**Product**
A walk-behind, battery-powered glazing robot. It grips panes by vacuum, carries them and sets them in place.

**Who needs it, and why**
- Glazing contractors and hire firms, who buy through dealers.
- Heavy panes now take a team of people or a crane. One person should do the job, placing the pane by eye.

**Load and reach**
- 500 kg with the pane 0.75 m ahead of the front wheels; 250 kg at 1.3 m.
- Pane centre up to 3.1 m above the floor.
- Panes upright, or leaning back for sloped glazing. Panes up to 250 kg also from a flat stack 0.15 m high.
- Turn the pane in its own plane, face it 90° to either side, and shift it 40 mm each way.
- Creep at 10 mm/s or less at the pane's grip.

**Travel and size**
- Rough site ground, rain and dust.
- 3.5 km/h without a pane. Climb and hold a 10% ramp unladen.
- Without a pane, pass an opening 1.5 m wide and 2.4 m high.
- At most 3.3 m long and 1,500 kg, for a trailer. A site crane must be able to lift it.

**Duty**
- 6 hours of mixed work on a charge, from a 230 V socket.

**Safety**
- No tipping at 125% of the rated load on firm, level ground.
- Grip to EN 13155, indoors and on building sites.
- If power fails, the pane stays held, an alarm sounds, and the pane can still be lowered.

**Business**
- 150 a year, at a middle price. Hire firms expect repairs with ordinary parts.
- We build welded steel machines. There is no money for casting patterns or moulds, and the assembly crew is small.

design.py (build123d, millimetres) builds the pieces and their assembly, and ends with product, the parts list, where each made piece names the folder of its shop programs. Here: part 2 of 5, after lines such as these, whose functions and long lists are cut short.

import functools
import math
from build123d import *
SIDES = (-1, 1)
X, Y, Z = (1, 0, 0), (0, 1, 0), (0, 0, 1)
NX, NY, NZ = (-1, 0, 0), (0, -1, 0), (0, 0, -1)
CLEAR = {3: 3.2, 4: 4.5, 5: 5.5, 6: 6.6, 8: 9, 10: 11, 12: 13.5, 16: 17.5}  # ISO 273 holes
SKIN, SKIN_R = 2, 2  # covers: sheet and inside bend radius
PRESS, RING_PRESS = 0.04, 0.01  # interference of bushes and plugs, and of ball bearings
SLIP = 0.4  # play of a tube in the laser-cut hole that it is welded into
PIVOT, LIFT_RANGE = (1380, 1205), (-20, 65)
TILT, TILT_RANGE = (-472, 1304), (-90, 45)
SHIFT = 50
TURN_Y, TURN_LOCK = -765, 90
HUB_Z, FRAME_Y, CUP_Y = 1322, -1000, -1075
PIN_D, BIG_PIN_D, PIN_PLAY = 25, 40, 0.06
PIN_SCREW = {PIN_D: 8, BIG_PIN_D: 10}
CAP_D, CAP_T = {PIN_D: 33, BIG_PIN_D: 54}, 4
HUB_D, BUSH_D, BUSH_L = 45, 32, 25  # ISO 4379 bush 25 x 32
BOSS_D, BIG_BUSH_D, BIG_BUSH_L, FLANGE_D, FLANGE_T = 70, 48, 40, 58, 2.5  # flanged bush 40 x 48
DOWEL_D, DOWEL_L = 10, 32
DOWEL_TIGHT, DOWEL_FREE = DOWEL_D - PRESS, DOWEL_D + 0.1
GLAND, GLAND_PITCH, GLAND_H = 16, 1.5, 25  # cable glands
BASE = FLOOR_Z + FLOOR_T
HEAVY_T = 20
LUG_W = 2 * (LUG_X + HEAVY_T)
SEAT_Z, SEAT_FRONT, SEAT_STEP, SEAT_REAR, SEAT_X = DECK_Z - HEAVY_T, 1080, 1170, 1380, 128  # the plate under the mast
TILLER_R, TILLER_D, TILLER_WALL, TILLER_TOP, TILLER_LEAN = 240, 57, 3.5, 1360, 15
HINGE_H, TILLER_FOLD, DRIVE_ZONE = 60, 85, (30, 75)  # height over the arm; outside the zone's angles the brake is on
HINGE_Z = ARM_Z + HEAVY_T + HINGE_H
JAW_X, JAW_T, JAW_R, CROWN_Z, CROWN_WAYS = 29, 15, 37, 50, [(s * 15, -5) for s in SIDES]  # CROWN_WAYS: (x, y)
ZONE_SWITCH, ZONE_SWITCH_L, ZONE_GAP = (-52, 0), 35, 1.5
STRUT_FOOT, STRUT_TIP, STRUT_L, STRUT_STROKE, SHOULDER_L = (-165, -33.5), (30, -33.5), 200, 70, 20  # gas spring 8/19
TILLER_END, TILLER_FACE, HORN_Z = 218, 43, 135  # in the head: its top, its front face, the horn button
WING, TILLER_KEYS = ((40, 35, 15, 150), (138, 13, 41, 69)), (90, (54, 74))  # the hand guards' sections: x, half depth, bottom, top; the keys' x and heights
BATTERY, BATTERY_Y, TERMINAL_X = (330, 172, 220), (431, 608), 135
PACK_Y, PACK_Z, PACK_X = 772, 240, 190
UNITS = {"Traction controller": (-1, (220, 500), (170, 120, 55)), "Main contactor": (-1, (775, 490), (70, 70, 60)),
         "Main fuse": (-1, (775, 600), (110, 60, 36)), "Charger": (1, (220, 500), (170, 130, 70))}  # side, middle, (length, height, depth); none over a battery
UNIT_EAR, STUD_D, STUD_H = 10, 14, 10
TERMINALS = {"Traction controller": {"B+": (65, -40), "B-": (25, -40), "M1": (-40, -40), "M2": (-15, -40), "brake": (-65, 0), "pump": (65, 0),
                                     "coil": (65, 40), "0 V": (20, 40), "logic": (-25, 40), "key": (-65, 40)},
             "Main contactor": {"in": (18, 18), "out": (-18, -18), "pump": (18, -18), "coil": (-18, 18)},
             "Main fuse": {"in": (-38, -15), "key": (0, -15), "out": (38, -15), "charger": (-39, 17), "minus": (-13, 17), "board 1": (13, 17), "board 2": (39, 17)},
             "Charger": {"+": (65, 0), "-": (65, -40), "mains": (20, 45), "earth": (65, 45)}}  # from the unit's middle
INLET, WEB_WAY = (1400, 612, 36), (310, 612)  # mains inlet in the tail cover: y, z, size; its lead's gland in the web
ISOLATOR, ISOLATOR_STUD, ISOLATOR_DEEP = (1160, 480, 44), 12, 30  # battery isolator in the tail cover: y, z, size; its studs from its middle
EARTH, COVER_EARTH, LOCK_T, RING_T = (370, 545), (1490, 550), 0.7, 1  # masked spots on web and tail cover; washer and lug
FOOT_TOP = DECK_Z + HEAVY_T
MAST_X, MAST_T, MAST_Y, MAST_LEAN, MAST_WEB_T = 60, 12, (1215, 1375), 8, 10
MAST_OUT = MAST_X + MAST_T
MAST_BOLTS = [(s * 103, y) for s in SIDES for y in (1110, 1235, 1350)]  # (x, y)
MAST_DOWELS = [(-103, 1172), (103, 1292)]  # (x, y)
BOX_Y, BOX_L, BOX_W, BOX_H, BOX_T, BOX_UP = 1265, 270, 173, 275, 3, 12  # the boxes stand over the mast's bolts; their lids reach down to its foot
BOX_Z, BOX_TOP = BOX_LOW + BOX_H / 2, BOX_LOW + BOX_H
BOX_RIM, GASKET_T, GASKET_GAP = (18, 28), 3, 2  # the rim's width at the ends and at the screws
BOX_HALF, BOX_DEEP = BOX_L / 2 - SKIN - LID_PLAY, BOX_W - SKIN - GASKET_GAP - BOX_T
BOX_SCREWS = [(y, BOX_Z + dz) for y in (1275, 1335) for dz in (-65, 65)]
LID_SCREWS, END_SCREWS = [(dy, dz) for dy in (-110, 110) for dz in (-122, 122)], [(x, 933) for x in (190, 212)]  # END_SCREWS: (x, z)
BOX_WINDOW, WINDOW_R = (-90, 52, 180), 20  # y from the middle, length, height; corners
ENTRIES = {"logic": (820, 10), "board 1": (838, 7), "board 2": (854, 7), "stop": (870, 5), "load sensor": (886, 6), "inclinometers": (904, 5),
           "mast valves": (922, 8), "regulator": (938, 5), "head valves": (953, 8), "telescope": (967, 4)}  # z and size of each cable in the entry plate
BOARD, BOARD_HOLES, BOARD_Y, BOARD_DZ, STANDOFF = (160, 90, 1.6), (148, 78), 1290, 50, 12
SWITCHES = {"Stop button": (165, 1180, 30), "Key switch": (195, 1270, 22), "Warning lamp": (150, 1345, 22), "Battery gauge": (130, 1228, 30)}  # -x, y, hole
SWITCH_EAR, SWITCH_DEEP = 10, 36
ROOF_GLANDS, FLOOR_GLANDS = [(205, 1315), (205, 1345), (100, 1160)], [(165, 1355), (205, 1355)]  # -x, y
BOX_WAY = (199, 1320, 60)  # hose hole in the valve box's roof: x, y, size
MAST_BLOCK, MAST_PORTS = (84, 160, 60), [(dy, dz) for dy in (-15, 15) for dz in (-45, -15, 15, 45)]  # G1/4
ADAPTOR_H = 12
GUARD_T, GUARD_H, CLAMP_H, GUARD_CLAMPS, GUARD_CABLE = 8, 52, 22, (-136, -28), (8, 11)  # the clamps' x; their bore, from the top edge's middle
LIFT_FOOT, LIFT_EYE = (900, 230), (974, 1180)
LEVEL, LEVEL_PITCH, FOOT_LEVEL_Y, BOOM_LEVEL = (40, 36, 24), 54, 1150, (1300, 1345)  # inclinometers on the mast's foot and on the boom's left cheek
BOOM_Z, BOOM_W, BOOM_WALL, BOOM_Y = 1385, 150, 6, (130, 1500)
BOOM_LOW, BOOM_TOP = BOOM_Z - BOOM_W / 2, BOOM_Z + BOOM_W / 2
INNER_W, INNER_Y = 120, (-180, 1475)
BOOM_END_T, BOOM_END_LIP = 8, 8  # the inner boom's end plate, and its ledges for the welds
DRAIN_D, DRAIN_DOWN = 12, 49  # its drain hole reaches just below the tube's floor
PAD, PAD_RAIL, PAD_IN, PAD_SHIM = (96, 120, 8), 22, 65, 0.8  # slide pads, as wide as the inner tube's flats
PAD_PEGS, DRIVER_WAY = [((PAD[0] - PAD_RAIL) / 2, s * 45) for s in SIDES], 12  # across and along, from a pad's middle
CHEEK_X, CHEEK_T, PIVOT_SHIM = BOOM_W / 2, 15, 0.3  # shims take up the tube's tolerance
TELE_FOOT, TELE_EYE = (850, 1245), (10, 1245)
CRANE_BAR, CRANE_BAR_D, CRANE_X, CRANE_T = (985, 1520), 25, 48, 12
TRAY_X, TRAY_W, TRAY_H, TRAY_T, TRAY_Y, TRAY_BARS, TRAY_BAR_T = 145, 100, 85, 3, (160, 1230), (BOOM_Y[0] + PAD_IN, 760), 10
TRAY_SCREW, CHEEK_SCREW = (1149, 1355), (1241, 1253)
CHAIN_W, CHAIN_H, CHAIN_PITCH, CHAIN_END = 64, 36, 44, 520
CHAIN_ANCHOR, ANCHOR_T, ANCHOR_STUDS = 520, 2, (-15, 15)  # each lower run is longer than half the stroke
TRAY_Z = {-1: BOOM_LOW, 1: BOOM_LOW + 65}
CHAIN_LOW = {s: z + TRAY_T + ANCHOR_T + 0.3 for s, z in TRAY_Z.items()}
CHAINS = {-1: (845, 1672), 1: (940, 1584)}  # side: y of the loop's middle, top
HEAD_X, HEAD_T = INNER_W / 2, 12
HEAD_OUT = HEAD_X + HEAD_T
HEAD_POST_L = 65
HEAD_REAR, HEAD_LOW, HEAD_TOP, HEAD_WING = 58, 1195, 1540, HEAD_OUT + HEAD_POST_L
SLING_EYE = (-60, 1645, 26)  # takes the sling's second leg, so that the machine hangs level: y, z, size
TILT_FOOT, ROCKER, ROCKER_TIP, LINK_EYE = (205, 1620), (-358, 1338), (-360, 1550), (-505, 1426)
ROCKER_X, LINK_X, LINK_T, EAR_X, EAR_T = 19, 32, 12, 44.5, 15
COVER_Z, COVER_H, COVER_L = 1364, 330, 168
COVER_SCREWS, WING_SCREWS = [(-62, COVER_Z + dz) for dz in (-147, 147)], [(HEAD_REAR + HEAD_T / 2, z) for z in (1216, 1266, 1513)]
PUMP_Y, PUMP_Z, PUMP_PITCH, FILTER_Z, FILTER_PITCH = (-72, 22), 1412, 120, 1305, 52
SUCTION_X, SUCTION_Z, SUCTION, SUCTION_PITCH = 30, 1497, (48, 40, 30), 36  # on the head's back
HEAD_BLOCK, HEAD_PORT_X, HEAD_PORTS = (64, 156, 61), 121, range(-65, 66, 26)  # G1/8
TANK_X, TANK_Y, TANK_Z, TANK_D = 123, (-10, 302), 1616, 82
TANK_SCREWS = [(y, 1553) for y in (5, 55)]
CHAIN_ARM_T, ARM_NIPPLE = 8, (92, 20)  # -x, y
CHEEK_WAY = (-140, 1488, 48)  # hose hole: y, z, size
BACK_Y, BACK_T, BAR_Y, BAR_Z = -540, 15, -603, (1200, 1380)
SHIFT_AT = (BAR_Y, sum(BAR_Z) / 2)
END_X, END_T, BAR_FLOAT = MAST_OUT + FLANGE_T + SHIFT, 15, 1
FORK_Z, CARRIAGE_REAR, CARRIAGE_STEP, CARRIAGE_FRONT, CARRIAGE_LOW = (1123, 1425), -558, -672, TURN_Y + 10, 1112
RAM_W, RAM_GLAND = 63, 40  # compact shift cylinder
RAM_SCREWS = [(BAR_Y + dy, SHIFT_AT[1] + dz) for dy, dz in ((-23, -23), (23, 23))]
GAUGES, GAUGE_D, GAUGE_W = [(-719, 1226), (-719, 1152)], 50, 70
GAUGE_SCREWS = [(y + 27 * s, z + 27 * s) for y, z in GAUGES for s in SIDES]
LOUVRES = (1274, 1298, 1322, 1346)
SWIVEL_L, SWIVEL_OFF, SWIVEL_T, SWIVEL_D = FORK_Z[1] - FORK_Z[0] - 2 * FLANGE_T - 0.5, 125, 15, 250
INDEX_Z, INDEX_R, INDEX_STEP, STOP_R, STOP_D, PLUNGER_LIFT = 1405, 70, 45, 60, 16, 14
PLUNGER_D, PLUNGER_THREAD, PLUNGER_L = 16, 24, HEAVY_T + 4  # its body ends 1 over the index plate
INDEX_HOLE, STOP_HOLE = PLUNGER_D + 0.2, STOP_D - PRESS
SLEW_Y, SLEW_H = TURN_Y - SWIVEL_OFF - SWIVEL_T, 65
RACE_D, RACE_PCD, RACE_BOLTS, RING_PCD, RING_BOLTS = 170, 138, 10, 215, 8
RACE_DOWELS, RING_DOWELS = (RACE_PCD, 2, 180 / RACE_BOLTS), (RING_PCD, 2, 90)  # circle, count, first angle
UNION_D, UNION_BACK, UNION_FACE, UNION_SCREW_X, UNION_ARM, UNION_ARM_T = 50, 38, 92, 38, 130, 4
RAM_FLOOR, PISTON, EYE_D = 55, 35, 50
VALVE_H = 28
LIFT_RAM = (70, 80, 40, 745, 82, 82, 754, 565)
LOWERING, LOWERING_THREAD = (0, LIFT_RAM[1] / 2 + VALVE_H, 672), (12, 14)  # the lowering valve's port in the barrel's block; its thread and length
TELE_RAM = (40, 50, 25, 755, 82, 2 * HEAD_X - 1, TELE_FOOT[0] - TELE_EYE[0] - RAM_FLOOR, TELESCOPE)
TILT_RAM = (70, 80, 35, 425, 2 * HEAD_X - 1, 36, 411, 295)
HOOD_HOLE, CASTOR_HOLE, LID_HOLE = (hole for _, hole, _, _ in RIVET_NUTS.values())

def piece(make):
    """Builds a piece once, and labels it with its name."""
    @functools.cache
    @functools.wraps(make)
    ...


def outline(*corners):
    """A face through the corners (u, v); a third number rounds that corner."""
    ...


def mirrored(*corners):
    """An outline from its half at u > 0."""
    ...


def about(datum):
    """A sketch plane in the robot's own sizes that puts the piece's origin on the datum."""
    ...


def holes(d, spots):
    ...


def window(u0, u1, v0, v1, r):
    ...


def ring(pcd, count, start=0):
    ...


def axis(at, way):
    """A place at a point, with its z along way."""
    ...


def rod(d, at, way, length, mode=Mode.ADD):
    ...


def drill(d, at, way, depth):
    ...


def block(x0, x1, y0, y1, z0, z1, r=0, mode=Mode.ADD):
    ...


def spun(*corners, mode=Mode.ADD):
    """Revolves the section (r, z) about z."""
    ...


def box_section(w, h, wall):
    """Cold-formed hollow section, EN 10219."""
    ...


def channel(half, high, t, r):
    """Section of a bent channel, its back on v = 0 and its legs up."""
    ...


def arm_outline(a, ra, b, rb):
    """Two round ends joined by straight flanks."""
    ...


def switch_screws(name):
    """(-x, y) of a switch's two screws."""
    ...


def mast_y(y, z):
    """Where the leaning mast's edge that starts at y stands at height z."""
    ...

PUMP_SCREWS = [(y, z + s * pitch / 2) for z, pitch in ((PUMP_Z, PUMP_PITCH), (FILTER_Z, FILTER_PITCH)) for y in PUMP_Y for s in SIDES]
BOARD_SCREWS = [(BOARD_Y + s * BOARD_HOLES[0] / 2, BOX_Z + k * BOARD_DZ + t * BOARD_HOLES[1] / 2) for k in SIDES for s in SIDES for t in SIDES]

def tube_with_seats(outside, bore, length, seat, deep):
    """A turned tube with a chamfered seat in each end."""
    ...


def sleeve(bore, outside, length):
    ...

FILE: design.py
@piece
def make_tiller_lug():
    """Stiffens the arm, and carries the tiller's hub, its switch and the gas spring's foot."""
    front, r = STRUT_FOOT[0] - 20, JAW_R + 3
    with BuildPart() as p:
        with BuildSketch():
            add(outline((front, -HINGE_H), (r, -HINGE_H), (r, r, r), (-r, r, 60), (front, -16, 10)))
            holes(HUB_D + SLIP, [(0, 0)])
            holes(12, [ZONE_SWITCH])
            holes(8, [STRUT_FOOT])
        extrude(amount=JAW_T)
    return p.part


@piece
def make_tiller_hub():
    with BuildPart() as p:
        tube_with_seats(HUB_D, BUSH_D, 2 * JAW_X - 2, BUSH_D, 0)
    return p.part


@piece
def make_tiller_jaw():
    """Its toe stops the tiller upright, and covers the switch through the drive zone; its heel stops the tiller folded."""
    turned = lambda u, v, angle: tuple(Vector(u, v).rotate(Axis.Z, angle))[:2]
    first, last = (180 + angle for angle in DRIVE_ZONE)
    toe = [(*turned(JAW_R + 6, 0, first), 4), (*turned(HINGE_H + 2, 0, first), 3), (-36, -HINGE_H, 3),
           (-HINGE_H / math.tan(math.radians(last)), -HINGE_H, 2), (*turned(JAW_R + 1, 0, last), 4)]
    heel = [turned(HINGE_H, 20, TILLER_FOLD - 90), (*turned(HINGE_H, 55, TILLER_FOLD - 90), 3)]
    with BuildPart() as p:
        with BuildSketch():
            add(outline((-JAW_R, CROWN_Z), *toe, (10, -JAW_R, 4), (15, -55, 3), (53, -45, 52), *heel, (JAW_R + 10, CROWN_Z)))
            holes(PIN_D, [(0, 0)])
            holes(DOWEL_TIGHT, [STRUT_TIP])
        extrude(amount=JAW_T)
    return p.part


@piece
def make_tiller_crown():
    """The leads go up into the post through its two holes, which drain it too."""
    with BuildPart() as p:
        with BuildSketch():
            RectangleRounded(2 * (JAW_X + JAW_T + 4), 2 * JAW_R, 4)
            holes(16, CROWN_WAYS)
        extrude(amount=JAW_T)
    return p.part


@piece
def make_tiller_post():
    length = TILLER_TOP - HINGE_Z - CROWN_Z - JAW_T
    with BuildPart() as p:
        sleeve(TILLER_D - 2 * TILLER_WALL, TILLER_D, length)
        drill(CLEAR[8], (0, TILLER_D / 2, length - 25), NY, 8)
    return p.part


def strut_eye():
    wide = SHOULDER_L - 0.4
    rod(18, (-wide / 2, 0, 0), X, wide)
    drill(DOWEL_FREE, (-wide / 2, 0, 0), X, wide)


@piece
def make_gas_spring():
    """Along z from its foot's eye."""
    top = STRUT_L / 2 + 8
    with BuildPart() as p:
        spun((0, 7), (5, 7), (5, 12), (9.5, 12, 2), (9.5, top + 8, 2), (4.05, top + 8), (4.05, top), (8, top), (8, top - STRUT_STROKE - 8), (0, top - STRUT_STROKE - 8))
        strut_eye()
    return p.part


@piece
def make_gas_spring_rod():
    """Along -z from its eye."""
    end = -STRUT_L / 2
    with BuildPart() as p:
        spun((0, end), (7.95, end), (7.95, end + 8), (4, end + 8), (4, -7), (0, -7))
        strut_eye()
    return p.part


@piece
def make_shoulder_screw():
    """Built from its shoulder."""
    with BuildPart() as p:
        spun((0, -13), (4, -13), (4, 0), (DOWEL_D / 2, 0), (DOWEL_D / 2, SHOULDER_L), (8, SHOULDER_L), (8, SHOULDER_L + 7, 0.5), (0, SHOULDER_L + 7))
    return p.part


@piece
def make_tiller_switch():
    """Built from its sensing face."""
    with BuildPart() as p:
        rod(12, (0, 0, 0), NZ, ZONE_SWITCH_L)
    return p.part


TILLER_HEAD = Rot(-TILLER_LEAN, 0, 0)


@piece
def make_tiller_head():
    """Control head of a pedestrian truck: body, two loop grips with their hand guards, and a spigot for the post."""
    rows = [(12, 62, 60, 24), (55, 120, 74, 28), (110, 150, 2 * TILLER_FACE, 30), (160, 106, 2 * TILLER_FACE, 30), (207, 106, 76, 26), (TILLER_END, 80, 50, 20)]  # z, width, depth, corner
    with BuildPart() as p:
        loft([TILLER_HEAD * Pos(0, 0, z) * outline((-w / 2, -d / 2, r), (w / 2, -d / 2, r), (w / 2, d / 2, r), (-w / 2, d / 2, r)) for z, w, d, r in rows], ruled=True)
        for s in SIDES:
            grip = TILLER_HEAD * Plane.XZ.location * outline((s * 10, 25), (s * 150, 45, 50), (s * 190, 150, 36), (s * 10, 160)).outer_wire()
            path = Wire([e for e in grip.edges() if abs(e.center().X) > 11])
            sweep(Plane(path @ 0, z_dir=path % 0) * Face(Wire.make_circle(14)), path)
            loft([TILLER_HEAD * Plane.YZ.offset(s * x).location * outline((-d, low, 12), (d, low, 12), (d, high, 12), (-d, high, 12)) for x, d, low, high in WING], ruled=True)
        rod(TILLER_D + 3, (0, 0, 0), Z, 26)
        rod(TILLER_D - 2 * TILLER_WALL - 0.4, (0, 0, 0), NZ, 45)
        drill(8, (0, TILLER_D / 2, -25), NY, 26)
    return p.part


def button(long, wide, high):
    with BuildPart() as p:
        block(-long / 2, long / 2, -wide / 2, wide / 2, 0, high, wide * 0.4)
        fillet(p.edges().group_by(Axis.Z)[-1], high / 2)
    return p.part


@piece
def make_tiller_key():
    return button(22, 14, 4)


@piece
def make_horn_button():
    return button(56, 30, 6)


@piece
def make_thumb_wheel():
    with BuildPart() as p:
        extrude(arm_outline((0, 0), 15, (-34, 0), 7), 26, dir=Z)
    return p.part


@piece
def make_belly_button():
    """With the tiller pulled down to drive, it is the first thing to meet the operator."""
    with BuildPart() as p:
        block(-38, 38, -23, 36, 0, 16, 18)
        fillet(p.edges().group_by(Axis.Z)[-1], 6)
    return p.part


# ================================================================ supply
@piece
def make_battery():
    l, w, h = BATTERY
    with BuildPart() as p:
        block(-l / 2, l / 2, -w / 2, w / 2, 0, h, 8)
        for s in SIDES:
            rod(20, (s * TERMINAL_X, 0, h), Z, 14)
    return p.part


@piece
def make_power_pack():
    """Motor, pump block and tank in line on a foot."""
    z = PACK_Z - BASE
    with BuildPart() as p:
        block(-PACK_X - 14, PACK_X + 14, -30, 30, 0, 6, 6)
        block(-35, 15, -60, 60, 6, z + 65, 4)
        rod(114, (-35, 0, z), NX, 135)
        rod(44, (-150, 0, z + 72), X, 70)  # starter contactor
        extrude(Plane.YZ.offset(15) * outline((-68, 12, 25), (68, 12, 25), (68, 230, 25), (-68, 230, 25)), 155, dir=X)
        rod(36, (120, 0, 228), Z, 22)
        for s in SIDES:
            drill(CLEAR[8], (s * PACK_X, 0, 0), Z, 6)
    return p.part


@piece
def make_battery_isolator():
    """A flanged panel unit with its key in front and two studs behind."""
    r = ISOLATOR[2] / 2
    with BuildPart() as p:
        spun((0, -ISOLATOR_DEEP), (r, -ISOLATOR_DEEP, 2), (r, 3), (13, 3), (13, 15, 2), (0, 15))
        block(-r - SWITCH_EAR - 7, r + SWITCH_EAR + 7, -r - 5, r + 5, 0, 3, 8)
        block(-5, 5, -28, 28, 15, 33, 4)
        for s in SIDES:
            rod(STUD_D, (0, s * ISOLATOR_STUD, -ISOLATOR_DEEP), NZ, 16)
            drill(CLEAR[4], (s * (r + SWITCH_EAR), 0, 0), Z, 3)
    return p.part


@piece
def make_earth_lock_washer():
    with BuildPart() as p:  # without its teeth
        sleeve(6.4, 11, LOCK_T)
    return p.part


@piece
def make_earth_lug():
    with BuildPart() as p:
        sleeve(6.4, 11, RING_T)
        block(-12, -4, -2, 2, 0, RING_T)
        rod(5, (-10, 0, 2.5), NX, 10)
    return p.part


@piece
def make_unit(name):
    """An electric unit on a base with two ears; the larger ones are finned."""
    s, _, (length, high, deep) = UNITS[name]
    with BuildPart() as p:
        block(-length / 2 - UNIT_EAR - 8, length / 2 + UNIT_EAR + 8, -high / 2, high / 2, 0, 4, 5)
        block(-length / 2, length / 2, -high / 2, high / 2, 4, deep, 6)
        for k in range(-2, 3) if length > 150 else ():
            block(k * 18 - 4, k * 18 + 4, -28, 28, deep - 8, deep, mode=Mode.SUBTRACT)
        for y, z in TERMINALS[name].values():
            rod(STUD_D, (y, -s * z, deep), Z, STUD_H)
        for end in SIDES:
            drill(CLEAR[6], (end * (length / 2 + UNIT_EAR), 0, 0), Z, 4)
    return p.part


# ================================================================ pins, bushes and cylinders
def pin(d, length):
    """Ground bar, chamfered and tapped at both ends for its caps."""
    r = (d - PIN_PLAY) / 2
    half = [(0, length / 2), (r - 1, length / 2), (r, length / 2 - 1)]
    with BuildPart() as p:
        spun(*half, *[(u, -v) for u, v in half[::-1]])
        for s in SIDES:
            drill(PIN_SCREW[d], (0, 0, s * length / 2), (0, 0, -s), 22 if d == PIN_D else 28)
    return p.part


PIN_SIZES = {"Lug pin": (PIN_D, LUG_W), "Ear pin": (PIN_D, 2 * (EAR_X + EAR_T)), "Head pin": (PIN_D, 2 * HEAD_OUT),
             "Link pin": (PIN_D, 2 * (LINK_X + LINK_T)),
             "Pivot pin": (BIG_PIN_D, 2 * (CHEEK_X + CHEEK_T)), "Guide bar": (BIG_PIN_D, 2 * (END_X + END_T)),
             "Turn pin": (BIG_PIN_D, FORK_Z[1] - FORK_Z[0] + 2 * HEAVY_T)}


@piece
def make_lug_pin():
    return pin(*PIN_SIZES["Lug pin"])


@piece
def make_ear_pin():
    return pin(*PIN_SIZES["Ear pin"])


@piece
def make_head_pin():
    return pin(*PIN_SIZES["Head pin"])


@piece
def make_link_pin():
    return pin(*PIN_SIZES["Link pin"])


@piece
def make_pivot_pin():
    return pin(*PIN_SIZES["Pivot pin"])


@piece
def make_guide_bar():
    return pin(*PIN_SIZES["Guide bar"])


@piece
def make_turn_pin():
    return pin(*PIN_SIZES["Turn pin"])


def cap(d):
    with BuildPart() as p:
        with BuildSketch():
            Circle(CAP_D[d] / 2)
            holes(CLEAR[PIN_SCREW[d]], [(0, 0)])
        extrude(amount=CAP_T)
    return p.part


@piece
def make_pin_cap():
    return cap(PIN_D)


@piece
def make_big_pin_cap():
    return cap(BIG_PIN_D)


@piece
def make_pivot_shim():
    with BuildPart() as p:
        sleeve(BIG_PIN_D + 0.1, 50, PIVOT_SHIM)
    return p.part


@piece
def make_dowel():
    return dowel(DOWEL_D, DOWEL_L)


def dowel(d, length):
    r, c = d / 2, d / 10
    with BuildPart() as p:
        spun((0, 0), (r - c, 0), (r, c), (r, length - c), (r - c, length), (0, length))
    return p.part


def bush(length):
    with BuildPart() as p:
        r, b = (BUSH_D + PRESS) / 2, PIN_D / 2
        spun((b, 0.5), (b + 0.5, 0), (r, 0), (r, length - 0.5), (r - 0.5, length), (b + 0.5, length), (b, length - 0.5))
    return p.part


@piece
def make_bush():
    return bush(BUSH_L)


@piece
def make_short_bush():
    return bush(LINK_T)


@piece
def make_flanged_bush():
    r, b, end = (BIG_BUSH_D + PRESS) / 2, BIG_PIN_D / 2, BIG_BUSH_L - FLANGE_T
    with BuildPart() as p:
        spun((b, 0.5 - FLANGE_T), (b + 0.5, -FLANGE_T), (FLANGE_D / 2, -FLANGE_T), (FLANGE_D / 2, 0), (r, 0), (r, end - 1), (r - 0.5, end), (b + 0.5, end), (b, end - 0.5))
    return p.part


@piece
def make_boss():
    with BuildPart() as p:
        tube_with_seats(BOSS_D, BIG_BUSH_D, 2 * MAST_OUT, BIG_BUSH_D, 0)
    return p.part


@piece
def make_swivel_boss():
    with BuildPart() as p:
        tube_with_seats(BOSS_D, BIG_BUSH_D, SWIVEL_L, BIG_BUSH_D, 0)
    return p.part


@piece
def make_head_hub():
    with BuildPart() as p:
        tube_with_seats(HUB_D, BUSH_D, 2 * (EAR_X + EAR_T), BUSH_D, 0)
    return p.part


@piece
def make_link_hub():
    with BuildPart() as p:
        tube_with_seats(HUB_D, BUSH_D, 2 * (LINK_X + LINK_T), BUSH_D, 0)
    return p.part


def barrel(ram, valve_at, cartridges=()):
    """Along z from its foot's pin, with the counterbalance valves' block on the side of +y."""
    bore, outside, shaft, length, foot, _, _, stroke = ram
    r, room = outside / 2, stroke + PISTON
    with BuildPart() as p:
        spun((0, 12), (r - 12, 12), (r, 30), (r, length - 3), (r - 3, length), (shaft / 2 + 0.05, length), (shaft / 2 + 0.05, RAM_FLOOR + room),
             (bore / 2, RAM_FLOOR + room), (bore / 2, RAM_FLOOR), (0, RAM_FLOOR))
        rod(EYE_D, (-foot / 2, 0, 0), X, foot)
        drill(PIN_D, (-foot / 2, 0, 0), X, foot)
        block(-20, 20, r - 4, r + VALVE_H, *valve_at, 3)
        for s in cartridges:
            adaptor(19, (s * 20, r + VALVE_H / 2, sum(valve_at) / 2), (s, 0, 0))
    return p.part


def piston_rod(ram, eye=True):
    """Along -z from its eye's pin."""
    bore, _, shaft, _, _, wide, length, _ = ram
    top = -14 if eye else -62
    with BuildPart() as p:
        spun((0, -length), (bore / 2 - 0.05, -length), (bore / 2 - 0.05, PISTON - length), (shaft / 2, PISTON - length), (shaft / 2, top), (0, top))
        if eye:
            rod(EYE_D, (-wide / 2, 0, 0), X, wide)
            drill(PIN_D, (-wide / 2, 0, 0), X, wide)
    return p.part


@piece
def make_lift_barrel():
    with BuildPart() as p:
        add(barrel(LIFT_RAM, (560, 700)))
        drill(LOWERING_THREAD[0], LOWERING, NY, LOWERING_THREAD[1] + 3)
    return p.part


@piece
def make_lowering_knob():
    """A screw-in needle valve that leads past the counterbalance valve: opened, it lets the boom sink without current."""
    with BuildPart() as p:  # without its knurl
        adaptor(17, (0, 0, 0), Z)
        rod(LOWERING_THREAD[0], (0, 0, 0), NZ, LOWERING_THREAD[1])
        spun((0, ADAPTOR_H), (11, ADAPTOR_H, 1), (11, ADAPTOR_H + 10, 2), (0, ADAPTOR_H + 10))
    return p.part


@piece
def make_lift_rod():
    return piston_rod(LIFT_RAM, eye=False)


@piece
def make_lift_eye():
    wide = LIFT_RAM[5]
    with BuildPart() as p:
        rod(56, (0, 0, 0), NZ, 62)
        rod(64, (-wide / 2, 0, 0), X, wide)
        drill(PIN_D, (-wide / 2, 0, 0), X, wide)
    return p.part


@piece
def make_telescope_barrel():
    return barrel(TELE_RAM, (45, 115))


@piece
def make_telescope_rod():
    return piston_rod(TELE_RAM)


@piece
def make_tilt_barrel():
    return barrel(TILT_RAM, (45, 115), SIDES)


@piece
def make_tilt_rod():
    return piston_rod(TILT_RAM)


# ================================================================ mast
@piece
def make_mast_foot():
    with BuildPart() as p:
        with BuildSketch(about((0, BOX_Y))):
            add(mirrored((SEAT_X, SEAT_FRONT + GUARD_T), (SEAT_X, SEAT_REAR + 4, 10)))
            holes(CLEAR[16], MAST_BOLTS)
            holes(DOWEL_FREE, MAST_DOWELS)
            holes(6, [(s * LEVEL_PITCH / 2, FOOT_LEVEL_Y) for s in SIDES])
        extrude(amount=HEAVY_T)
    return p.part


@piece
def make_inclinometer():
    long, wide, high = LEVEL
    with BuildPart() as p:
        block(-LEVEL_PITCH / 2 - 8, LEVEL_PITCH / 2 + 8, -wide / 2, wide / 2, 0, 4, 5)
        block(-long / 2, long / 2, -wide / 2, wide / 2, 4, high, 4)
        for s in SIDES:
            drill(CLEAR[6], (s * LEVEL_PITCH / 2, 0, 0), Z, 4)
    return p.part


@piece
def make_mast_cheek():
    top = PIVOT[1] + 60
    with BuildPart() as p:
        with BuildSketch(about(PIVOT)):
            add(outline((MAST_Y[0], FOOT_TOP), (MAST_Y[1], FOOT_TOP), (mast_y(MAST_Y[1], top), top, 50), (mast_y(MAST_Y[0], top), top, 50)))
            holes(BOSS_D + SLIP, [PIVOT])
            holes(8, BOX_SCREWS)
        extrude(amount=MAST_T)
    return p.part


@piece
def make_mast_web():
    with BuildPart() as p:
        with BuildSketch():
            add(mirrored((MAST_X, 0), (MAST_X, PIVOT[1] + 12 - FOOT_TOP)))
        extrude(amount=MAST_WEB_T)
    return p.part


@piece
def make_hose_guard():
    """Stands on the seat's front edge, ahead of the foot; the hoses lie over it."""
    with BuildPart() as p:
        with BuildSketch():
            add(outline((-205, 4), (-SEAT_X, 4), (-SEAT_X, 0), (40, 0), (40, GUARD_H, 10), (-160, GUARD_H, 4), (-160, 100, 10), (-205, 100, 10)))
            holes(16, [(-182, 78)])
        extrude(amount=GUARD_T)
        for x in GUARD_CLAMPS:
            drill(4, (x, GUARD_H, GUARD_T / 2), NY, 14)
    return p.part


@piece
def make_cable_clamp():
    with BuildPart() as p:
        extrude(Plane.XZ.offset(6) * outline((-19, 0), (19, 0), (19, CLAMP_H, 14), (-19, CLAMP_H, 14)), 22, dir=Y)
        drill(CLEAR[4], (0, 0, 0), Z, CLAMP_H)
        drill(6, (-19, *GUARD_CABLE), X, 38)
    return p.part


def mast_box(switches):
    """A channel, built from the middle of its back: x along the robot, y up, z outward. Its ends and rim are welded in all round."""
    h, way = BOX_H / 2, -1 if switches else 1
    u = lambda y: way * (y - BOX_Y)
    with BuildPart() as p:
        extrude(Plane.YZ * channel(h, BOX_DEEP, BOX_T, BOX_T), BOX_HALF, both=True)
        middle, long, high = BOX_WINDOW
        block(way * middle - long / 2, way * middle + long / 2, -high / 2, high / 2, 0, BOX_T, WINDOW_R, Mode.SUBTRACT)
        for y, z in BOX_SCREWS:
            drill(CLEAR[8], (u(y), z - BOX_Z, 0), Z, BOX_T)
        for s, x, y, hole in [(s, x, y, GLAND) for s, spots in zip(SIDES, (FLOOR_GLANDS, ROOF_GLANDS)) for x, y in spots] if switches else [(1, *BOX_WAY), (-1, *BOX_WAY[:2], 12)]:
            drill(hole, (u(y), s * h, x - MAST_OUT), (0, -s, 0), BOX_T)
        for name in switches:
            x, y, hole = SWITCHES[name]
            drill(hole + 0.5, (u(y), h, x - MAST_OUT), NY, BOX_T)
            for x, y in switch_screws(name):
                drill(3, (u(y), h, x - MAST_OUT), NY, BOX_T)
        for y, z in BOARD_SCREWS if switches else ():
            drill(4.2, (u(y), z - BOX_Z, 0), Z, BOX_T)
    return p.part


@piece
def make_control_box():
    return mast_box(SWITCHES)


@piece
def make_valve_box():
    return mast_box(())


@piece
def make_box_end():
    """Built from the box's back: x outward, y up."""
    h = BOX_H / 2 - BOX_T
    with BuildPart() as p:
        with BuildSketch():
            add(outline((BOX_T, -h, BOX_T), (BOX_DEEP, -h), (BOX_DEEP, h), (BOX_T, h, BOX_T)))
            holes(LID_HOLE, [(x - MAST_OUT, z - BOX_Z) for x, z in END_SCREWS])
        extrude(amount=BOX_T)
    return p.part


def box_frame(hole, t, less=0):
    u, v = BOX_HALF - BOX_RIM[0], BOX_H / 2 - BOX_RIM[1]
    with BuildPart() as p:
        with BuildSketch():
            RectangleRounded(2 * (BOX_HALF - less), BOX_H - 2 * less, 2)
            window(-u, u, -v, v, 6)
            holes(hole, LID_SCREWS)
        extrude(amount=t)
    return p.part


@piece
def make_box_rim():
    return box_frame(LID_HOLE, BOX_T)


@piece
def make_box_gasket():
    return box_frame(CLEAR[5], GASKET_T, 2)


@piece
def make_box_lid():
    with BuildPart() as p:
        extrude(Plane.XZ.offset(-BOX_H / 2) * channel(BOX_L / 2, BOX_W - 1, SKIN, SKIN_R), BOX_H + BOX_UP, dir=NY)
        for dy, dz in LID_SCREWS:
            drill(CLEAR[5], (dy, dz, 0), Z, SKIN)
        for x, z in END_SCREWS:
            drill(CLEAR[5], (-BOX_L / 2, z - BOX_Z, MAST_OUT + BOX_W - x), X, BOX_L)
    return p.part


@piece
def make_driver_board():
    with BuildPart() as p:
        with BuildSketch():
            RectangleRounded(*BOARD[:2], 3)
            holes(CLEAR[3], [(s * BOARD_HOLES[0] / 2, t * BOARD_HOLES[1] / 2) for s in SIDES for t in SIDES])
        extrude(amount=BOARD[2])
    return p.part


@piece
def make_top_grommet():
    r = BOX_WAY[2] / 2
    with BuildPart() as p:
        spun((r - 3.5, -3), (r + 1.5, -3, 1), (r + 1.5, 0), (r, 0), (r, BOX_T), (r + 1.5, BOX_T), (r + 1.5, BOX_T + 3, 1), (r - 3.5, BOX_T + 3))
    return p.part


def window_stop(cables):
    """Grips the edge of a box's window; it is open, or has a sealing bore for each cable."""
    _, long, high = BOX_WINDOW
    layers = [(1.5, -2, 0, Mode.ADD), (0, 0, BOX_T, Mode.ADD), (1.5, BOX_T, BOX_T + 2, Mode.ADD), (-2, -2, BOX_T + 2, Mode.SUBTRACT)]
    with BuildPart() as p:
        for out, z0, z1, mode in layers[:3 if cables else 4]:
            block(-long / 2 - out, long / 2 + out, -high / 2 - out, high / 2 + out, z0, z1, WINDOW_R + out, mode)
        for z, d in cables:
            drill(d, (0, z - BOX_Z, -2), Z, BOX_T + 4)
    return p.part


@piece
def make_window_trim():
    return window_stop(())


@piece
def make_entry_plate():
    return window_stop(ENTRIES.values())


@piece
def make_gland(name):
    with BuildPart() as p:
        with BuildSketch():
            RegularPolygon(9.5, 6, major_radius=False)
        extrude(amount=3.5)
        spun((0, -8), (GLAND / 2, -8), (GLAND / 2, 0), (7.6, 0), (7.6, 5.5), (10.6, 5.5), (10.6, 20), (7.6, GLAND_H), (0, GLAND_H))
        drill(8, (0, 0, -8), Z, GLAND_H + 8)
    return p.part


@piece
def make_standoff():
    with BuildPart() as p:
        sleeve(3, 4.2, STANDOFF)
    return p.part

@piece
def make_switch(name):
    """A flanged panel unit, its contacts below z = 0. The inlet's are potted, and its lead leaves by a moulded boot."""
    r = SWITCHES.get(name, INLET)[2] / 2
    head = {"Stop button": [(r - 4, 3), (r - 4, 18), (r + 5, 20), (r + 5, 36, 12), (0, 38)],
            "Key switch": [(r + 2, 3), (r + 2, 10, 2), (0, 10)], "Warning lamp": [(r + 3, 3), (r + 3, 16, 9), (0, 16)],
            "Battery gauge": [(r + 2, 3), (r + 2, 8, 1), (r - 2, 8), (r - 2, 6), (0, 6)], "Mains inlet": [(r + 2, 3), (r + 2, 12, 3), (0, 12)]}[name]
    back = [(r, -SWITCH_DEEP)] if name in SWITCHES else [(5.5, -SWITCH_DEEP), (7.5, -24), (r, -24, 2)]
    with BuildPart() as p:
        spun((0, -SWITCH_DEEP), *back, (r, 3), *head)
        block(-r - SWITCH_EAR - 7, r + SWITCH_EAR + 7, -r - 5, r + 5, 0, 3, 8)
        for s in SIDES:
            drill(CLEAR[3 if name in SWITCHES else 4], (s * (r + SWITCH_EAR), 0, 0), Z, 3)
    return p.part


def adaptor(size, at, way):
    """A hose adaptor or a valve cartridge in its port."""
    extrude(axis(at, way) * outline(*ring(size / math.cos(math.radians(30)), 6)), ADAPTOR_H, dir=way)


VALVE_Y = (BOX_SCREWS[0][0] + BOX_SCREWS[-1][0]) / 2
HEAD_VALVE_SCREWS = [(y, z) for y in PUMP_Y for z in (FILTER_Z - FILTER_PITCH / 2, PUMP_Z + PUMP_PITCH / 2)]
HEAD_VALVE = (sum(PUMP_Y) / 2, (HEAD_VALVE_SCREWS[0][1] + HEAD_VALVE_SCREWS[1][1]) / 2)


@piece
def make_mast_valves():
    """A solenoid at each end of each spool, and the flow regulator's on top."""
    long, high, deep = MAST_BLOCK
    with BuildPart() as p:
        block(-long / 2, long / 2, -high / 2, high / 2, 0, deep, 3)
        for s in SIDES:
            rod(34, (-long / 2 - 30, s * 30, deep / 2), X, long + 60)
        rod(34, (0, high / 2, deep / 2), Y, 25)
        for port in MAST_PORTS:
            adaptor(19, (*port, deep), Z)
        for y, z in BOX_SCREWS:
            drill(CLEAR[8], (y - VALVE_Y, z - BOX_Z, 0), Z, deep)
    return p.part


@piece
def make_head_valves():
    """Three spools on a base; the work ports face forward, pressure and return rearward."""
    (long, high, deep), up = HEAD_BLOCK, HEAD_PORT_X - HEAD_OUT
    spots = [(y - HEAD_VALVE[0], z - HEAD_VALVE[1]) for y, z in HEAD_VALVE_SCREWS]
    u, v = (c + 8 for c in spots[-1])
    with BuildPart() as p:
        block(-u, u, -v, v, 0, 5, 6)
        block(-long / 2, long / 2, -high / 2, high / 2, 5, deep, 3)
        for a, b in zip(HEAD_PORTS[::2], HEAD_PORTS[1::2]):
            rod(30, (-long / 2 - 30, (a + b) / 2, 21), X, long + 60)
        for s, ports in zip(SIDES, (HEAD_PORTS, HEAD_PORTS[2:4])):
            for z in ports:
                adaptor(17, (s * long / 2, z, up), (s, 0, 0))
        for spot in spots:
            drill(CLEAR[6], (*spot, 0), Z, 5)
    return p.part


MAGNETS = (-60, 60)


@piece
def make_pendant_magnet():
    with BuildPart() as p:
        rod(20, (0, 0, 0), Z, 5)
    return p.part


@piece
def make_pendant():
    """Stop button at the head, the speed lever under the thumb, and twelve keys."""
    with BuildPart() as p:
        block(-32, 32, -100, 100, 0, 40, 12)
        rod(20, (0, -74, 40), Z, 10)
        rod(36, (0, -74, 50), Z, 12)
        block(-20, 20, -46, -34, 40, 50, 4)
        for x in (-19, 0, 19):
            for y in range(-10, 81, 30):
                rod(14, (x, y, 40), Z, 3)
        for y in MAGNETS:
            drill(20.1, (0, y, 0), Z, 5)
    return p.part


# ================================================================ boom
def boom_tube(wide, ends, pads_at, driver_way=0):
    """Along z from its front end. Two screws in each wall peg a slide pad; a driver reaches those inside through the opposite wall."""
    extrude(box_section(wide, wide, BOOM_WALL), ends[1] - ends[0], dir=Z)
    for k in range(4):
        out, along = Vector(Y).rotate(Axis.Z, 90 * k), Vector(NX).rotate(Axis.Z, 90 * k)
        for u, v in PAD_PEGS:
            at = along * u + (0, 0, pads_at + v)
            drill(10, at, out, wide / 2)
            if driver_way:
                drill(driver_way, at, -out, wide / 2)


@piece
def make_outer_boom():
    with BuildPart() as p:
        boom_tube(BOOM_W, BOOM_Y, PAD_IN)
    return p.part


@piece
def make_inner_boom():
    with BuildPart() as p:
        boom_tube(INNER_W, INNER_Y, INNER_Y[1] - INNER_Y[0] - PAD_IN, DRIVER_WAY)
    return p.part


@piece
def make_boom_end():
    """Welded over the inner boom's mouth and to both cheeks: it keeps the tube square when a pane turned aside twists the head."""
    with BuildPart() as p:
        with BuildSketch():
            Rectangle(INNER_W, INNER_W + 2 * BOOM_END_LIP)
            holes(DRAIN_D, [(0, -DRAIN_DOWN)])
        extrude(amount=BOOM_END_T)
    return p.part


def pad_frame(t):
    u, v = PAD[0] / 2 - PAD_RAIL, PAD[1] / 2 - 15
    with BuildPart() as p:
        with BuildSketch():
            RectangleRounded(*PAD[:2], 5)
            window(-u, u, -v, v, 8)
            holes(10.3, PAD_PEGS)
        extrude(amount=t)
    return p.part


@piece
def make_slide_pad():
    """Bears on two rails, next to the tubes' side walls; its window holds the grease. With its screws out it slides from the boom's end."""
    return pad_frame(PAD[2])


@piece
def make_pad_shim():
    """One or more lie behind each pad, and take up the tubes' tolerance and the wear."""
    return pad_frame(PAD_SHIM)


def plug(w, h, wall, lip):
    """A ribbed plastic tube plug, its cap below z = 0."""
    with BuildPart() as p:  # its ribs are drawn as one tight band
        block(-w / 2, w / 2, -h / 2, h / 2, -lip, 0, 2 * wall)
        u, v = (w + PRESS) / 2 - wall, (h + PRESS) / 2 - wall
        block(-u, u, -v, v, 0, 16, wall)
        block(2 - u, u - 2, 2 - v, v - 2, 0, 16, wall, Mode.SUBTRACT)
    return p.part


@piece
def make_boom_plug():
    return plug(BOOM_W, BOOM_W, BOOM_WALL, 5)


@piece
def make_boom_cheek():
    with BuildPart() as p:
        with BuildSketch(about(PIVOT)):
            add(outline((1225, BOOM_Z + 30, 10), (1200, 1190, 50), (1370, 1062, 45), (BOOM_Y[1] - 5, 1300, 80), (BOOM_Y[1] - 5, BOOM_Z + 30, 10)))
            holes(BIG_PIN_D, [PIVOT])
            holes(8, [CHEEK_SCREW])
            holes(6, [(BOOM_LEVEL[0] + s * LEVEL_PITCH / 2, BOOM_LEVEL[1]) for s in SIDES])
        extrude(amount=CHEEK_T)
    return p.part


@piece
def make_lift_lug():
    with BuildPart() as p:
        with BuildSketch(about(LIFT_EYE)):
            add(outline((1075, BOOM_LOW), (800, BOOM_LOW), (815, 1208, 30), (905, 1208, 20), (975, 1098, 42)))
            holes(PIN_D, [LIFT_EYE, TELE_FOOT])
        extrude(amount=HEAVY_T)
    return p.part


@piece
def make_crane_lug():
    with BuildPart() as p:
        with BuildSketch(about(CRANE_BAR)):
            add(outline((830, BOOM_TOP), (1065, BOOM_TOP), (1065, 1530, 30), (1015, 1590, 30), (830, BOOM_TOP + 8)))
            holes(CRANE_BAR_D + SLIP, [CRANE_BAR])
        extrude(amount=CRANE_T)
    return p.part


@piece
def make_crane_bar():
    with BuildPart() as p:
        Cylinder(CRANE_BAR_D / 2, 2 * (CRANE_X + CRANE_T + 5))
    return p.part


def tray_bar(root):
    """From the boom out under a tray; its origin lies under the tray's middle."""
    with BuildPart() as p:
        with BuildSketch():
            add(outline((root - TRAY_X, -25), (TRAY_W / 2 - 10, -25, 8), (TRAY_W / 2 - 10, 25, 8), (root - TRAY_X, 25)))
        extrude(amount=TRAY_BAR_T)
    return p.part


@piece
def make_tray_bar():
    """Runs right across the boom; the front one backs the wall under the lower slide pad."""
    return tray_bar(2 * BOOM_WALL - BOOM_W / 2)


@piece
def make_tray_bracket():
    return tray_bar(BOOM_W / 2)


@piece
def make_chain_tray():
    with BuildPart() as p:
        extrude(Plane.XZ * channel(TRAY_W / 2, TRAY_H, TRAY_T, TRAY_T), TRAY_Y[1] - TRAY_Y[0], dir=Y)
        for dy in ANCHOR_STUDS:
            drill(CLEAR[6], (0, CHAIN_ANCHOR + dy - TRAY_Y[0], 0), Z, TRAY_T)
        drill(6, (-TRAY_W / 2, TRAY_SCREW[0] - TRAY_Y[0], TRAY_SCREW[1] - TRAY_Z[-1]), X, TRAY_T)  # for the cables' tie
    return p.part


def cable_chain(s):
    """Links on a U, built from the middle of the loop; its upper bracket is screwed to the head's arm."""
    middle, top = CHAINS[s]
    r, h, w = (top - CHAIN_LOW[s] - CHAIN_H) / 2, CHAIN_H / 2, CHAIN_W / 2
    low, high = CHAIN_ANCHOR - middle, CHAIN_END - middle
    band = lambda half: outline((low, -r - half), (r + half, -r - half, r + half), (r + half, r + half, r + half), (high, r + half),
                                (high, r - half), (r - half, r - half, r - half), (r - half, half - r, r - half), (low, half - r))
    path = Wire([Edge.make_line((low, -r), (0, -r)), Edge.make_three_point_arc((0, -r), (r, 0), (0, r)), Edge.make_line((0, r), (high, r))])
    count = round(path.length / CHAIN_PITCH)
    links = [Pos(path @ ((k + 0.5) / count)) * Rot(0, 0, Vector(X).get_signed_angle(path % ((k + 0.5) / count), Vector(Z))) for k in range(count)]
    with BuildPart() as p:
        extrude(band(h), w, both=True)
        extrude(band(h - 4), w - 7, both=True, mode=Mode.SUBTRACT)
        with Locations(*links[1:-1]):
            Box(CHAIN_PITCH / 2, CHAIN_H + 8, CHAIN_W - 14, mode=Mode.SUBTRACT)
            with Locations((0, 0, w), (0, 0, -w)):
                Cylinder(6, 5, mode=Mode.SUBTRACT)
        block(high - 28, high, *((r + h - 12, r + h) if s < 0 else (r - h, r - h + 12)), -w, w)
        for t in SIDES:
            drill(6 if s < 0 else CLEAR[6], (high - 15, r - h, t * 20), Y, CHAIN_H)
    return p.part


@piece
def make_chain_bracket():
    """The fixed end of a chain, studded to the tray."""
    with BuildPart() as p:
        extrude(Plane.XZ * channel(CHAIN_W / 2 + 0.7 + ANCHOR_T, CHAIN_H, ANCHOR_T, 1), 28, both=True)
        for dy in ANCHOR_STUDS:
            rod(6, (0, dy, 0), NZ, 13)
    return p.part


@piece
def make_cable_chain():
    return cable_chain(-1)


@piece
def make_hose_chain():
    return cable_chain(1)


# ================================================================ head
@piece
def make_head_cheek():
    """A jig holds the pair at their distance while they are welded to the inner boom."""
    y, z = TILT
    with BuildPart() as p:
        with BuildSketch(about(TILT)):
            add(outline((HEAD_REAR, HEAD_LOW), (HEAD_REAR, HEAD_TOP), (HEAD_REAR + HEAD_T, HEAD_TOP), (245, 1570, 30), (245, 1645, 30), (30, 1698, 60), (-205, 1645, 50),
                        (-320, 1432, 60), (-400, 1372, 60), (y - 50, z + 45, 45), (y - 50, z - 50, 45), (-290, z - 50, 60), (-200, HEAD_LOW, 60)))
            holes(PIN_D, [TILT, ROCKER, TILT_FOOT, TELE_EYE])
            holes(SLING_EYE[2], [SLING_EYE[:2]])
            holes(6, PUMP_SCREWS + TANK_SCREWS)
            holes(CHEEK_WAY[2], [CHEEK_WAY[:2]])
        extrude(amount=HEAD_T)
    return p.part


@piece
def make_head_back():
    """Bridges the boom; cables and hoses lie in the notches of its wings."""
    gap = BOOM_Z + INNER_W / 2 + 1
    with BuildPart() as p:
        with BuildSketch(about((0, BOOM_Z))):
            add(mirrored((HEAD_X + 0.5, gap), (HEAD_X + 0.5, HEAD_LOW), (HEAD_WING, HEAD_LOW), (HEAD_WING, 1340), (84, 1340, 10), (84, 1503, 10),
                         (HEAD_WING, 1503), (HEAD_WING, HEAD_TOP)))
            holes(4, [(s * SUCTION_X + t * SUCTION_PITCH / 2, SUCTION_Z) for s in SIDES for t in SIDES])
        extrude(amount=HEAD_T)
        for s in SIDES:
            for _, z in WING_SCREWS:
                drill(6, (s * HEAD_WING, z - BOOM_Z, HEAD_T / 2), (-s, 0, 0), 18)
    return p.part


def chain_arm(root, screw, tapped=()):
    end, x = CHAIN_END - 2, TRAY_X
    with BuildPart() as p:
        with BuildSketch(about((x, CHAIN_END))):
            add(outline(*root, (x + 32, end, 4), (x - 32, end, 4), (x - 32, end - 35, 8), (x - 16, end - 60, 20)))
            holes(screw, [(x + s * 20, CHAIN_END - 15) for s in SIDES])
            if tapped:
                holes(6, tapped)
        extrude(amount=CHAIN_ARM_T)
    return p.part


@piece
def make_cable_arm():
    return chain_arm([(TRAY_X - 16, 70, 20), (HEAD_OUT, 70), (HEAD_OUT, -30), (TRAY_X - 20, -30, 20), (TRAY_X + 32, 220, 60)], CLEAR[6], [ARM_NIPPLE])


@piece
def make_hose_arm():
    return chain_arm([(TRAY_X - 16, 120, 20), (TRAY_X - 50, HEAD_REAR + HEAD_T + 10), (TRAY_X - 50, HEAD_REAR), (HEAD_WING, HEAD_REAR), (TRAY_X + 32, 220, 60)], 6)


def head_cover(pumps):
    """Built from the middle of its flanges' rear edge: x forward, z inward. Its face laps the wing of the head's back."""
    out, deep, h, rear, up = SKIN + SKIN_R, HEAD_POST_L + SKIN - 1, COVER_H / 2, HEAD_REAR - 0.5, -1 if pumps else 1
    face = COVER_L - out
    with BuildPart() as p:
        extrude(Plane.YZ * channel(h, deep, SKIN, SKIN_R), face, dir=X)
        extrude(Plane.XZ * outline((face, 0), (COVER_L, 0, out), (COVER_L, deep), (COVER_L - SKIN, deep), (COVER_L - SKIN, SKIN, SKIN_R), (face, SKIN)), h - out - 1, both=True)
        block(-HEAD_T - 8, 0, out + 1 - h, h - out - 1, 0, SKIN)
        if pumps:  # hose ways
            middle = HEAD_REAR - sum(PUMP_Y) / 2
            extrude(Plane.XZ.offset(h - SKIN) * outline((middle - 12, 22, 8), (middle + 12, 22, 8), (middle + 12, deep + 1), (middle - 12, deep + 1)), SKIN, dir=NY, mode=Mode.SUBTRACT)
        else:
            low, high = (HEAD_VALVE[1] - COVER_Z + s * (HEAD_PORTS[-1] + 12) for s in SIDES)
            extrude(Plane.YZ.offset(face) * outline((low, 11, 3), (high, 11, 3), (high, deep + 1), (low, deep + 1)), out, dir=X, mode=Mode.SUBTRACT)
        for d, spots in ((8, COVER_SCREWS), (6, WING_SCREWS)):
            for y, z in spots:
                drill(CLEAR[d], (rear - y, up * (z - COVER_Z), 0), Z, SKIN)
    return p.part


@piece
def make_pump_cover():
    return head_cover(True)


@piece
def make_valve_cover():
    return head_cover(False)


@piece
def make_vacuum_pump():
    with BuildPart() as p:
        block(-22, 22, -PUMP_PITCH / 2 - 8, PUMP_PITCH / 2 + 8, 0, 4, 5)
        rod(52, (0, -12, 29), Y, 62)
        block(-28, 28, -50, -12, 4, 60, 5)
        for s in SIDES:
            drill(CLEAR[6], (0, s * PUMP_PITCH / 2, 0), Z, 4)
    return p.part


@piece
def make_vacuum_valve():
    with BuildPart() as p:
        block(-22, 22, -FILTER_PITCH / 2 - 8, FILTER_PITCH / 2 + 8, 0, 4, 5)
        block(-28, 28, -17, 17, 4, 40, 3)
        rod(28, (0, 0, 40), Z, 22)
        for s in SIDES:
            drill(CLEAR[6], (0, s * FILTER_PITCH / 2, 0), Z, 4)
    return p.part


@piece
def make_suction_valve():
    """Its two ports face rearward, its coil stands on top."""
    w, h, deep = SUCTION
    with BuildPart() as p:
        block(-w / 2, w / 2, -h / 2, h / 2, 0, deep, 3)
        rod(24, (0, -h / 2, deep / 2), NY, 16)
        for s in SIDES:
            rod(14, (0, s * 10, deep), Z, 8)
            drill(CLEAR[4], (s * SUCTION_PITCH / 2, 0, 0), Z, deep)
    return p.part


def reservoir(s):
    """Along y from its front cap, on a foot toward the cheek."""
    r, length, foot = TANK_D / 2, TANK_Y[1] - TANK_Y[0], HEAD_OUT - TANK_X
    with BuildPart() as p:
        section = outline((0, 4), (r - 20, 4), (r - 20, 0), (r, 0, 3), (r, length, 14), (0, length)) - outline((0, 10), (r - 3, 10), (r - 3, length - 3, 11), (0, length - 3))
        revolve(section, Axis.Y)
        for x, z in ring(TANK_D - 20, 8):
            rod(9, (x, 0, z), NY, 4)
        block(*sorted((s * foot, s * (foot + 4))), 5, 80, TANK_SCREWS[0][1] - TANK_Z - 10, 20)
        block(*sorted((s * foot, s * (2 - r))), 5, 80, -8, 8)
        for y, z in TANK_SCREWS:
            drill(CLEAR[6], (s * foot, y - TANK_Y[0], z - TANK_Z), (s, 0, 0), 4)
    return p.part


@piece
def make_right_reservoir():
    return reservoir(-1)


@piece
def make_left_reservoir():
    return reservoir(1)


@piece
def make_rocker_arm():
    with BuildPart() as p:
        with BuildSketch(about(ROCKER)):
            add(arm_outline(ROCKER, 35, ROCKER_TIP, 28))
            holes(HUB_D + SLIP, [ROCKER])
            holes(BUSH_D, [ROCKER_TIP])
        extrude(amount=LINK_T)
    return p.part


@piece
def make_tilt_link():
    with BuildPart() as p:
        with BuildSketch(about(LINK_EYE)):
            add(arm_outline(LINK_EYE, 31, ROCKER_TIP, 28))
            holes(HUB_D + SLIP, [LINK_EYE])
            holes(PIN_D, [ROCKER_TIP])
        extrude(amount=LINK_T)
    return p.part


# ================================================================ wrist
@piece
def make_tilt_ear():
    y, z = TILT
    with BuildPart() as p:
        with BuildSketch(about(TILT)):
            add(outline((BACK_Y, 1200), (y + 42, z - 30, 35), (y + 42, z + 20, 35), (LINK_EYE[0] + 28, LINK_EYE[1] + 32, 26), (BACK_Y, LINK_EYE[1] + 32, 26)))
            holes(HUB_D + SLIP, [TILT])
            holes(PIN_D, [LINK_EYE])
        extrude(amount=EAR_T)
    return p.part


@piece
def make_shift_back():
    with BuildPart() as p:
        with BuildSketch():
            RectangleRounded(2 * (END_X + END_T) + 10, BAR_Z[1] - BAR_Z[0] + 70, 5)
        extrude(amount=BACK_T)
    return p.part


@piece
def make_shift_end():
    """The upper bar guides the carriage. The lower one only keeps it from swinging, and floats in a slot to the pitch of its bushes."""
    rear, front = BACK_Y - BACK_T, BAR_Y - 32
    with BuildPart() as p:
        with BuildSketch(about(SHIFT_AT)):
            add(outline((rear, BAR_Z[0] - 34), (rear, BAR_Z[1] + 34), (front, BAR_Z[1] + 34, 30), (front, BAR_Z[0] - 34, 30)))
            holes(BIG_PIN_D, [(BAR_Y, BAR_Z[1])])
            with Locations((BAR_Y, BAR_Z[0])):
                SlotCenterToCenter(2 * BAR_FLOAT, BIG_PIN_D + SLIP, rotation=90, mode=Mode.SUBTRACT)
            holes(CLEAR[10], [SHIFT_AT])
        extrude(amount=END_T)
    return p.part


def carriage_side():
    front, low, high = CARRIAGE_FRONT, CARRIAGE_LOW, FORK_Z[1]
    add(outline((CARRIAGE_STEP + 10, low), (CARRIAGE_REAR, BAR_Z[0] - 42, 20), (CARRIAGE_REAR, high), (CARRIAGE_STEP, high), (CARRIAGE_STEP, 1368, 10), (front, 1368, 6), (front, low)))
    holes(BOSS_D + SLIP, [(BAR_Y, z) for z in BAR_Z])
    holes(GAUGE_D + 1, GAUGES)
    for z in LOUVRES:
        window(front + 14, BAR_Y - 52, z - 6, z + 6, 5)


@piece
def make_gauge_side():
    half = RAM_W / 2 + 0.5
    with BuildPart() as p:
        with BuildSketch(about(SHIFT_AT)):
            carriage_side()
            window(BAR_Y - half, BAR_Y + half, SHIFT_AT[1] - half, SHIFT_AT[1] + half, 5)
            holes(4, GAUGE_SCREWS)
        extrude(amount=MAST_T)
    return p.part


@piece
def make_ram_side():
    with BuildPart() as p:
        with BuildSketch(about(SHIFT_AT)):
            carriage_side()
            holes(RAM_GLAND + SLIP, [SHIFT_AT])
        extrude(amount=MAST_T)
        with Locations(*[(y - SHIFT_AT[0], z - SHIFT_AT[1], MAST_T) for y, z in RAM_SCREWS]):
            CounterSinkHole(CLEAR[8] / 2, 9, counter_sink_angle=90)
    return p.part


@piece
def make_lower_fork():
    with BuildPart() as p:
        with BuildSketch():
            add(mirrored((MAST_X, CARRIAGE_STEP + 20 - TURN_Y), (MAST_X, 0, 20), (40, -45, 36)))
            holes(BIG_PIN_D, [(0, 0)])
        extrude(amount=HEAVY_T)
    return p.part


@piece
def make_upper_fork():
    """Its two shoulders meet the stop dowel."""
    shoulder, r = STOP_D / 2, STOP_R - STOP_D
    with BuildPart() as p:
        with BuildSketch():
            add(mirrored((MAST_OUT, CARRIAGE_REAR - TURN_Y), (MAST_OUT, shoulder, 3), (r, shoulder), (r, -r, r)))
            holes(BIG_PIN_D, [(0, 0)])
            holes(PLUNGER_THREAD, [(0, INDEX_R)])
            window(-46, 46, INDEX_R + 26, INDEX_R + 85, 10)
        extrude(amount=HEAVY_T)
    return p.part


@piece
def make_stop_dowel():
    return dowel(STOP_D, 40)


@piece
def make_shift_barrel():
    """Along z from the face that is screwed to the carriage."""
    w, back = RAM_W / 2, -MAST_X - MAST_OUT - 2
    with BuildPart() as p:
        block(-w, w, -w, w, back, 0, 6)
        rod(RAM_GLAND, (0, 0, 0), Z, MAST_T + 2)
        drill(32, (0, 0, back + 10), Z, 2 * SHIFT + 20)
        drill(18.1, (0, 0, back + 10), Z, 200)
        for y, z in RAM_SCREWS:
            drill(8, (y - SHIFT_AT[0], z - SHIFT_AT[1], 0), NZ, 18)
    return p.part


@piece
def make_shift_rod():
    end, piston = END_X - MAST_X, -MAST_X - MAST_OUT + 8 + SHIFT
    with BuildPart() as p:
        spun((0, piston), (15.95, piston), (15.95, piston + 20), (9, piston + 20), (9, end), (0, end))
        drill(10, (0, 0, end), NZ, 20)
    return p.part


@piece
def make_vacuum_gauge():
    w = GAUGE_W / 2
    with BuildPart() as p:
        block(-w, w, -w, w, 0, 4, 4)
        rod(GAUGE_D, (0, 0, 0), NZ, 30)
        drill(44, (0, 0, 4), NZ, 3)
        for x, y in ring(58, 8, 22.5):
            drill(5, (x, y, 4), NZ, 1.5)
        for s in SIDES:
            drill(CLEAR[4], (27 * s, -27 * s, 0), Z, 4)
    return p.part


@piece
def make_gauge_dial():
    with BuildPart() as p:
        rod(44 + PRESS, (0, 0, 1), Z, 2)
    return p.part


@piece
def make_plunger_body():
    with BuildPart() as p:
        rod(PLUNGER_THREAD, (0, 0, 0), NZ, PLUNGER_L)
        with BuildSketch():
            RegularPolygon(13.5, 6, major_radius=False)
        extrude(amount=14)
        drill(PLUNGER_D + 0.05, (0, 0, -PLUNGER_L), Z, 40)
        drill(PLUNGER_D + 3, (0, 0, -12), Z, PLUNGER_LIFT + 4)
    return p.part


@piece
def make_plunger_pin():
    r, tip = PLUNGER_D / 2, -HEAVY_T - PLUNGER_LIFT - 3
    with BuildPart() as p:
        spun((0, tip), (r - 1, tip), (r, tip + 1), (r, -12), (r + 1.4, -12), (r + 1.4, -8), (r, -8), (r, 14.5), (12, 14.5), (12, 26), (17, 30), (17, 40, 5), (0, 40))
    return p.part


@piece
def make_index_plate():
    """The hoses come down through its two notches."""
    r, front = INDEX_R + 18, -SWIVEL_OFF
    with BuildPart() as p:
        with BuildSketch():
            add(mirrored((36, front), (36, front + 24, 6), (72, front + 24, 6), (72, front), (r, front), (r, r, r)))
            holes(BOSS_D + SLIP, [(0, 0)])
            holes(INDEX_HOLE, ring(2 * INDEX_R, 360 // INDEX_STEP)[:2 * TURN_LOCK // INDEX_STEP + 1])
            holes(STOP_HOLE, [(0, -STOP_R)])
        extrude(amount=SWIVEL_T)
    return p.part


@piece
def make_swivel_rib():
    """Stands upright between boss and plate, notched for the union."""
    boss, plate, top, notch = -BOSS_D / 2, -SWIVEL_OFF, INDEX_Z - HUB_Z, UNION_SCREW_X + 10
    with BuildPart() as p:
        with BuildSketch():
            add(outline((boss, FORK_Z[0] + 20 - HUB_Z), (boss, top), (plate, top), (plate, notch), (plate + 34, notch, 15), (plate + 34, -notch, 15), (plate, -notch),
                        (plate, 10 - SWIVEL_D / 2)))
        extrude(amount=SWIVEL_T)
    return p.part


@piece
def make_swivel_plate():
    with BuildPart() as p:
        with BuildSketch():
            Circle(SWIVEL_D / 2)
            holes(UNION_D + SLIP, [(0, 0)])
            holes(10, ring(RACE_PCD, RACE_BOLTS))
            holes(DOWEL_TIGHT, ring(*RACE_DOWELS))
            holes(6, [(0, s * UNION_SCREW_X) for s in SIDES])
        extrude(amount=SWIVEL_T)
    return p.part


WORM_Z, SLEW_MOTOR_X, SLEW_BOX = -135, -72, (-228, -168)  # heights from the hub


@piece
def make_slew_housing():
    """Worm housing with its right-angle stage; z points forward from the swivel plate."""
    with BuildPart() as p:
        sleeve(RACE_D, 250, 42)
        rod(58, (-120, WORM_Z, 30), X, 220)
        block(-165, SLEW_MOTOR_X + 45, *SLEW_BOX, 0, 62, 6)
        block(-120, SLEW_MOTOR_X + 45, SLEW_BOX[1], WORM_Z, 0, 62)
        drill(246, (0, 0, 42), Z, SLEW_H)
    return p.part


@piece
def make_slew_motor():
    with BuildPart() as p:
        spun((0, 0), (31, 0), (31, 36, 3), (14, 36), (8, 52), (0, 52))
        block(-33, 33, -30, 30, 0, 34, 8)
    return p.part


@piece
def make_slew_race():
    with BuildPart() as p:
        sleeve(105, RACE_D, 72)
        with Locations(*[(x, y, 72) for x, y in ring(RACE_PCD, RACE_BOLTS)]):
            CounterBoreHole(CLEAR[10] / 2, 8.75, 12)
        for x, y in ring(*RACE_DOWELS):
            drill(DOWEL_FREE, (x, y, 0), Z, 20)
    return p.part
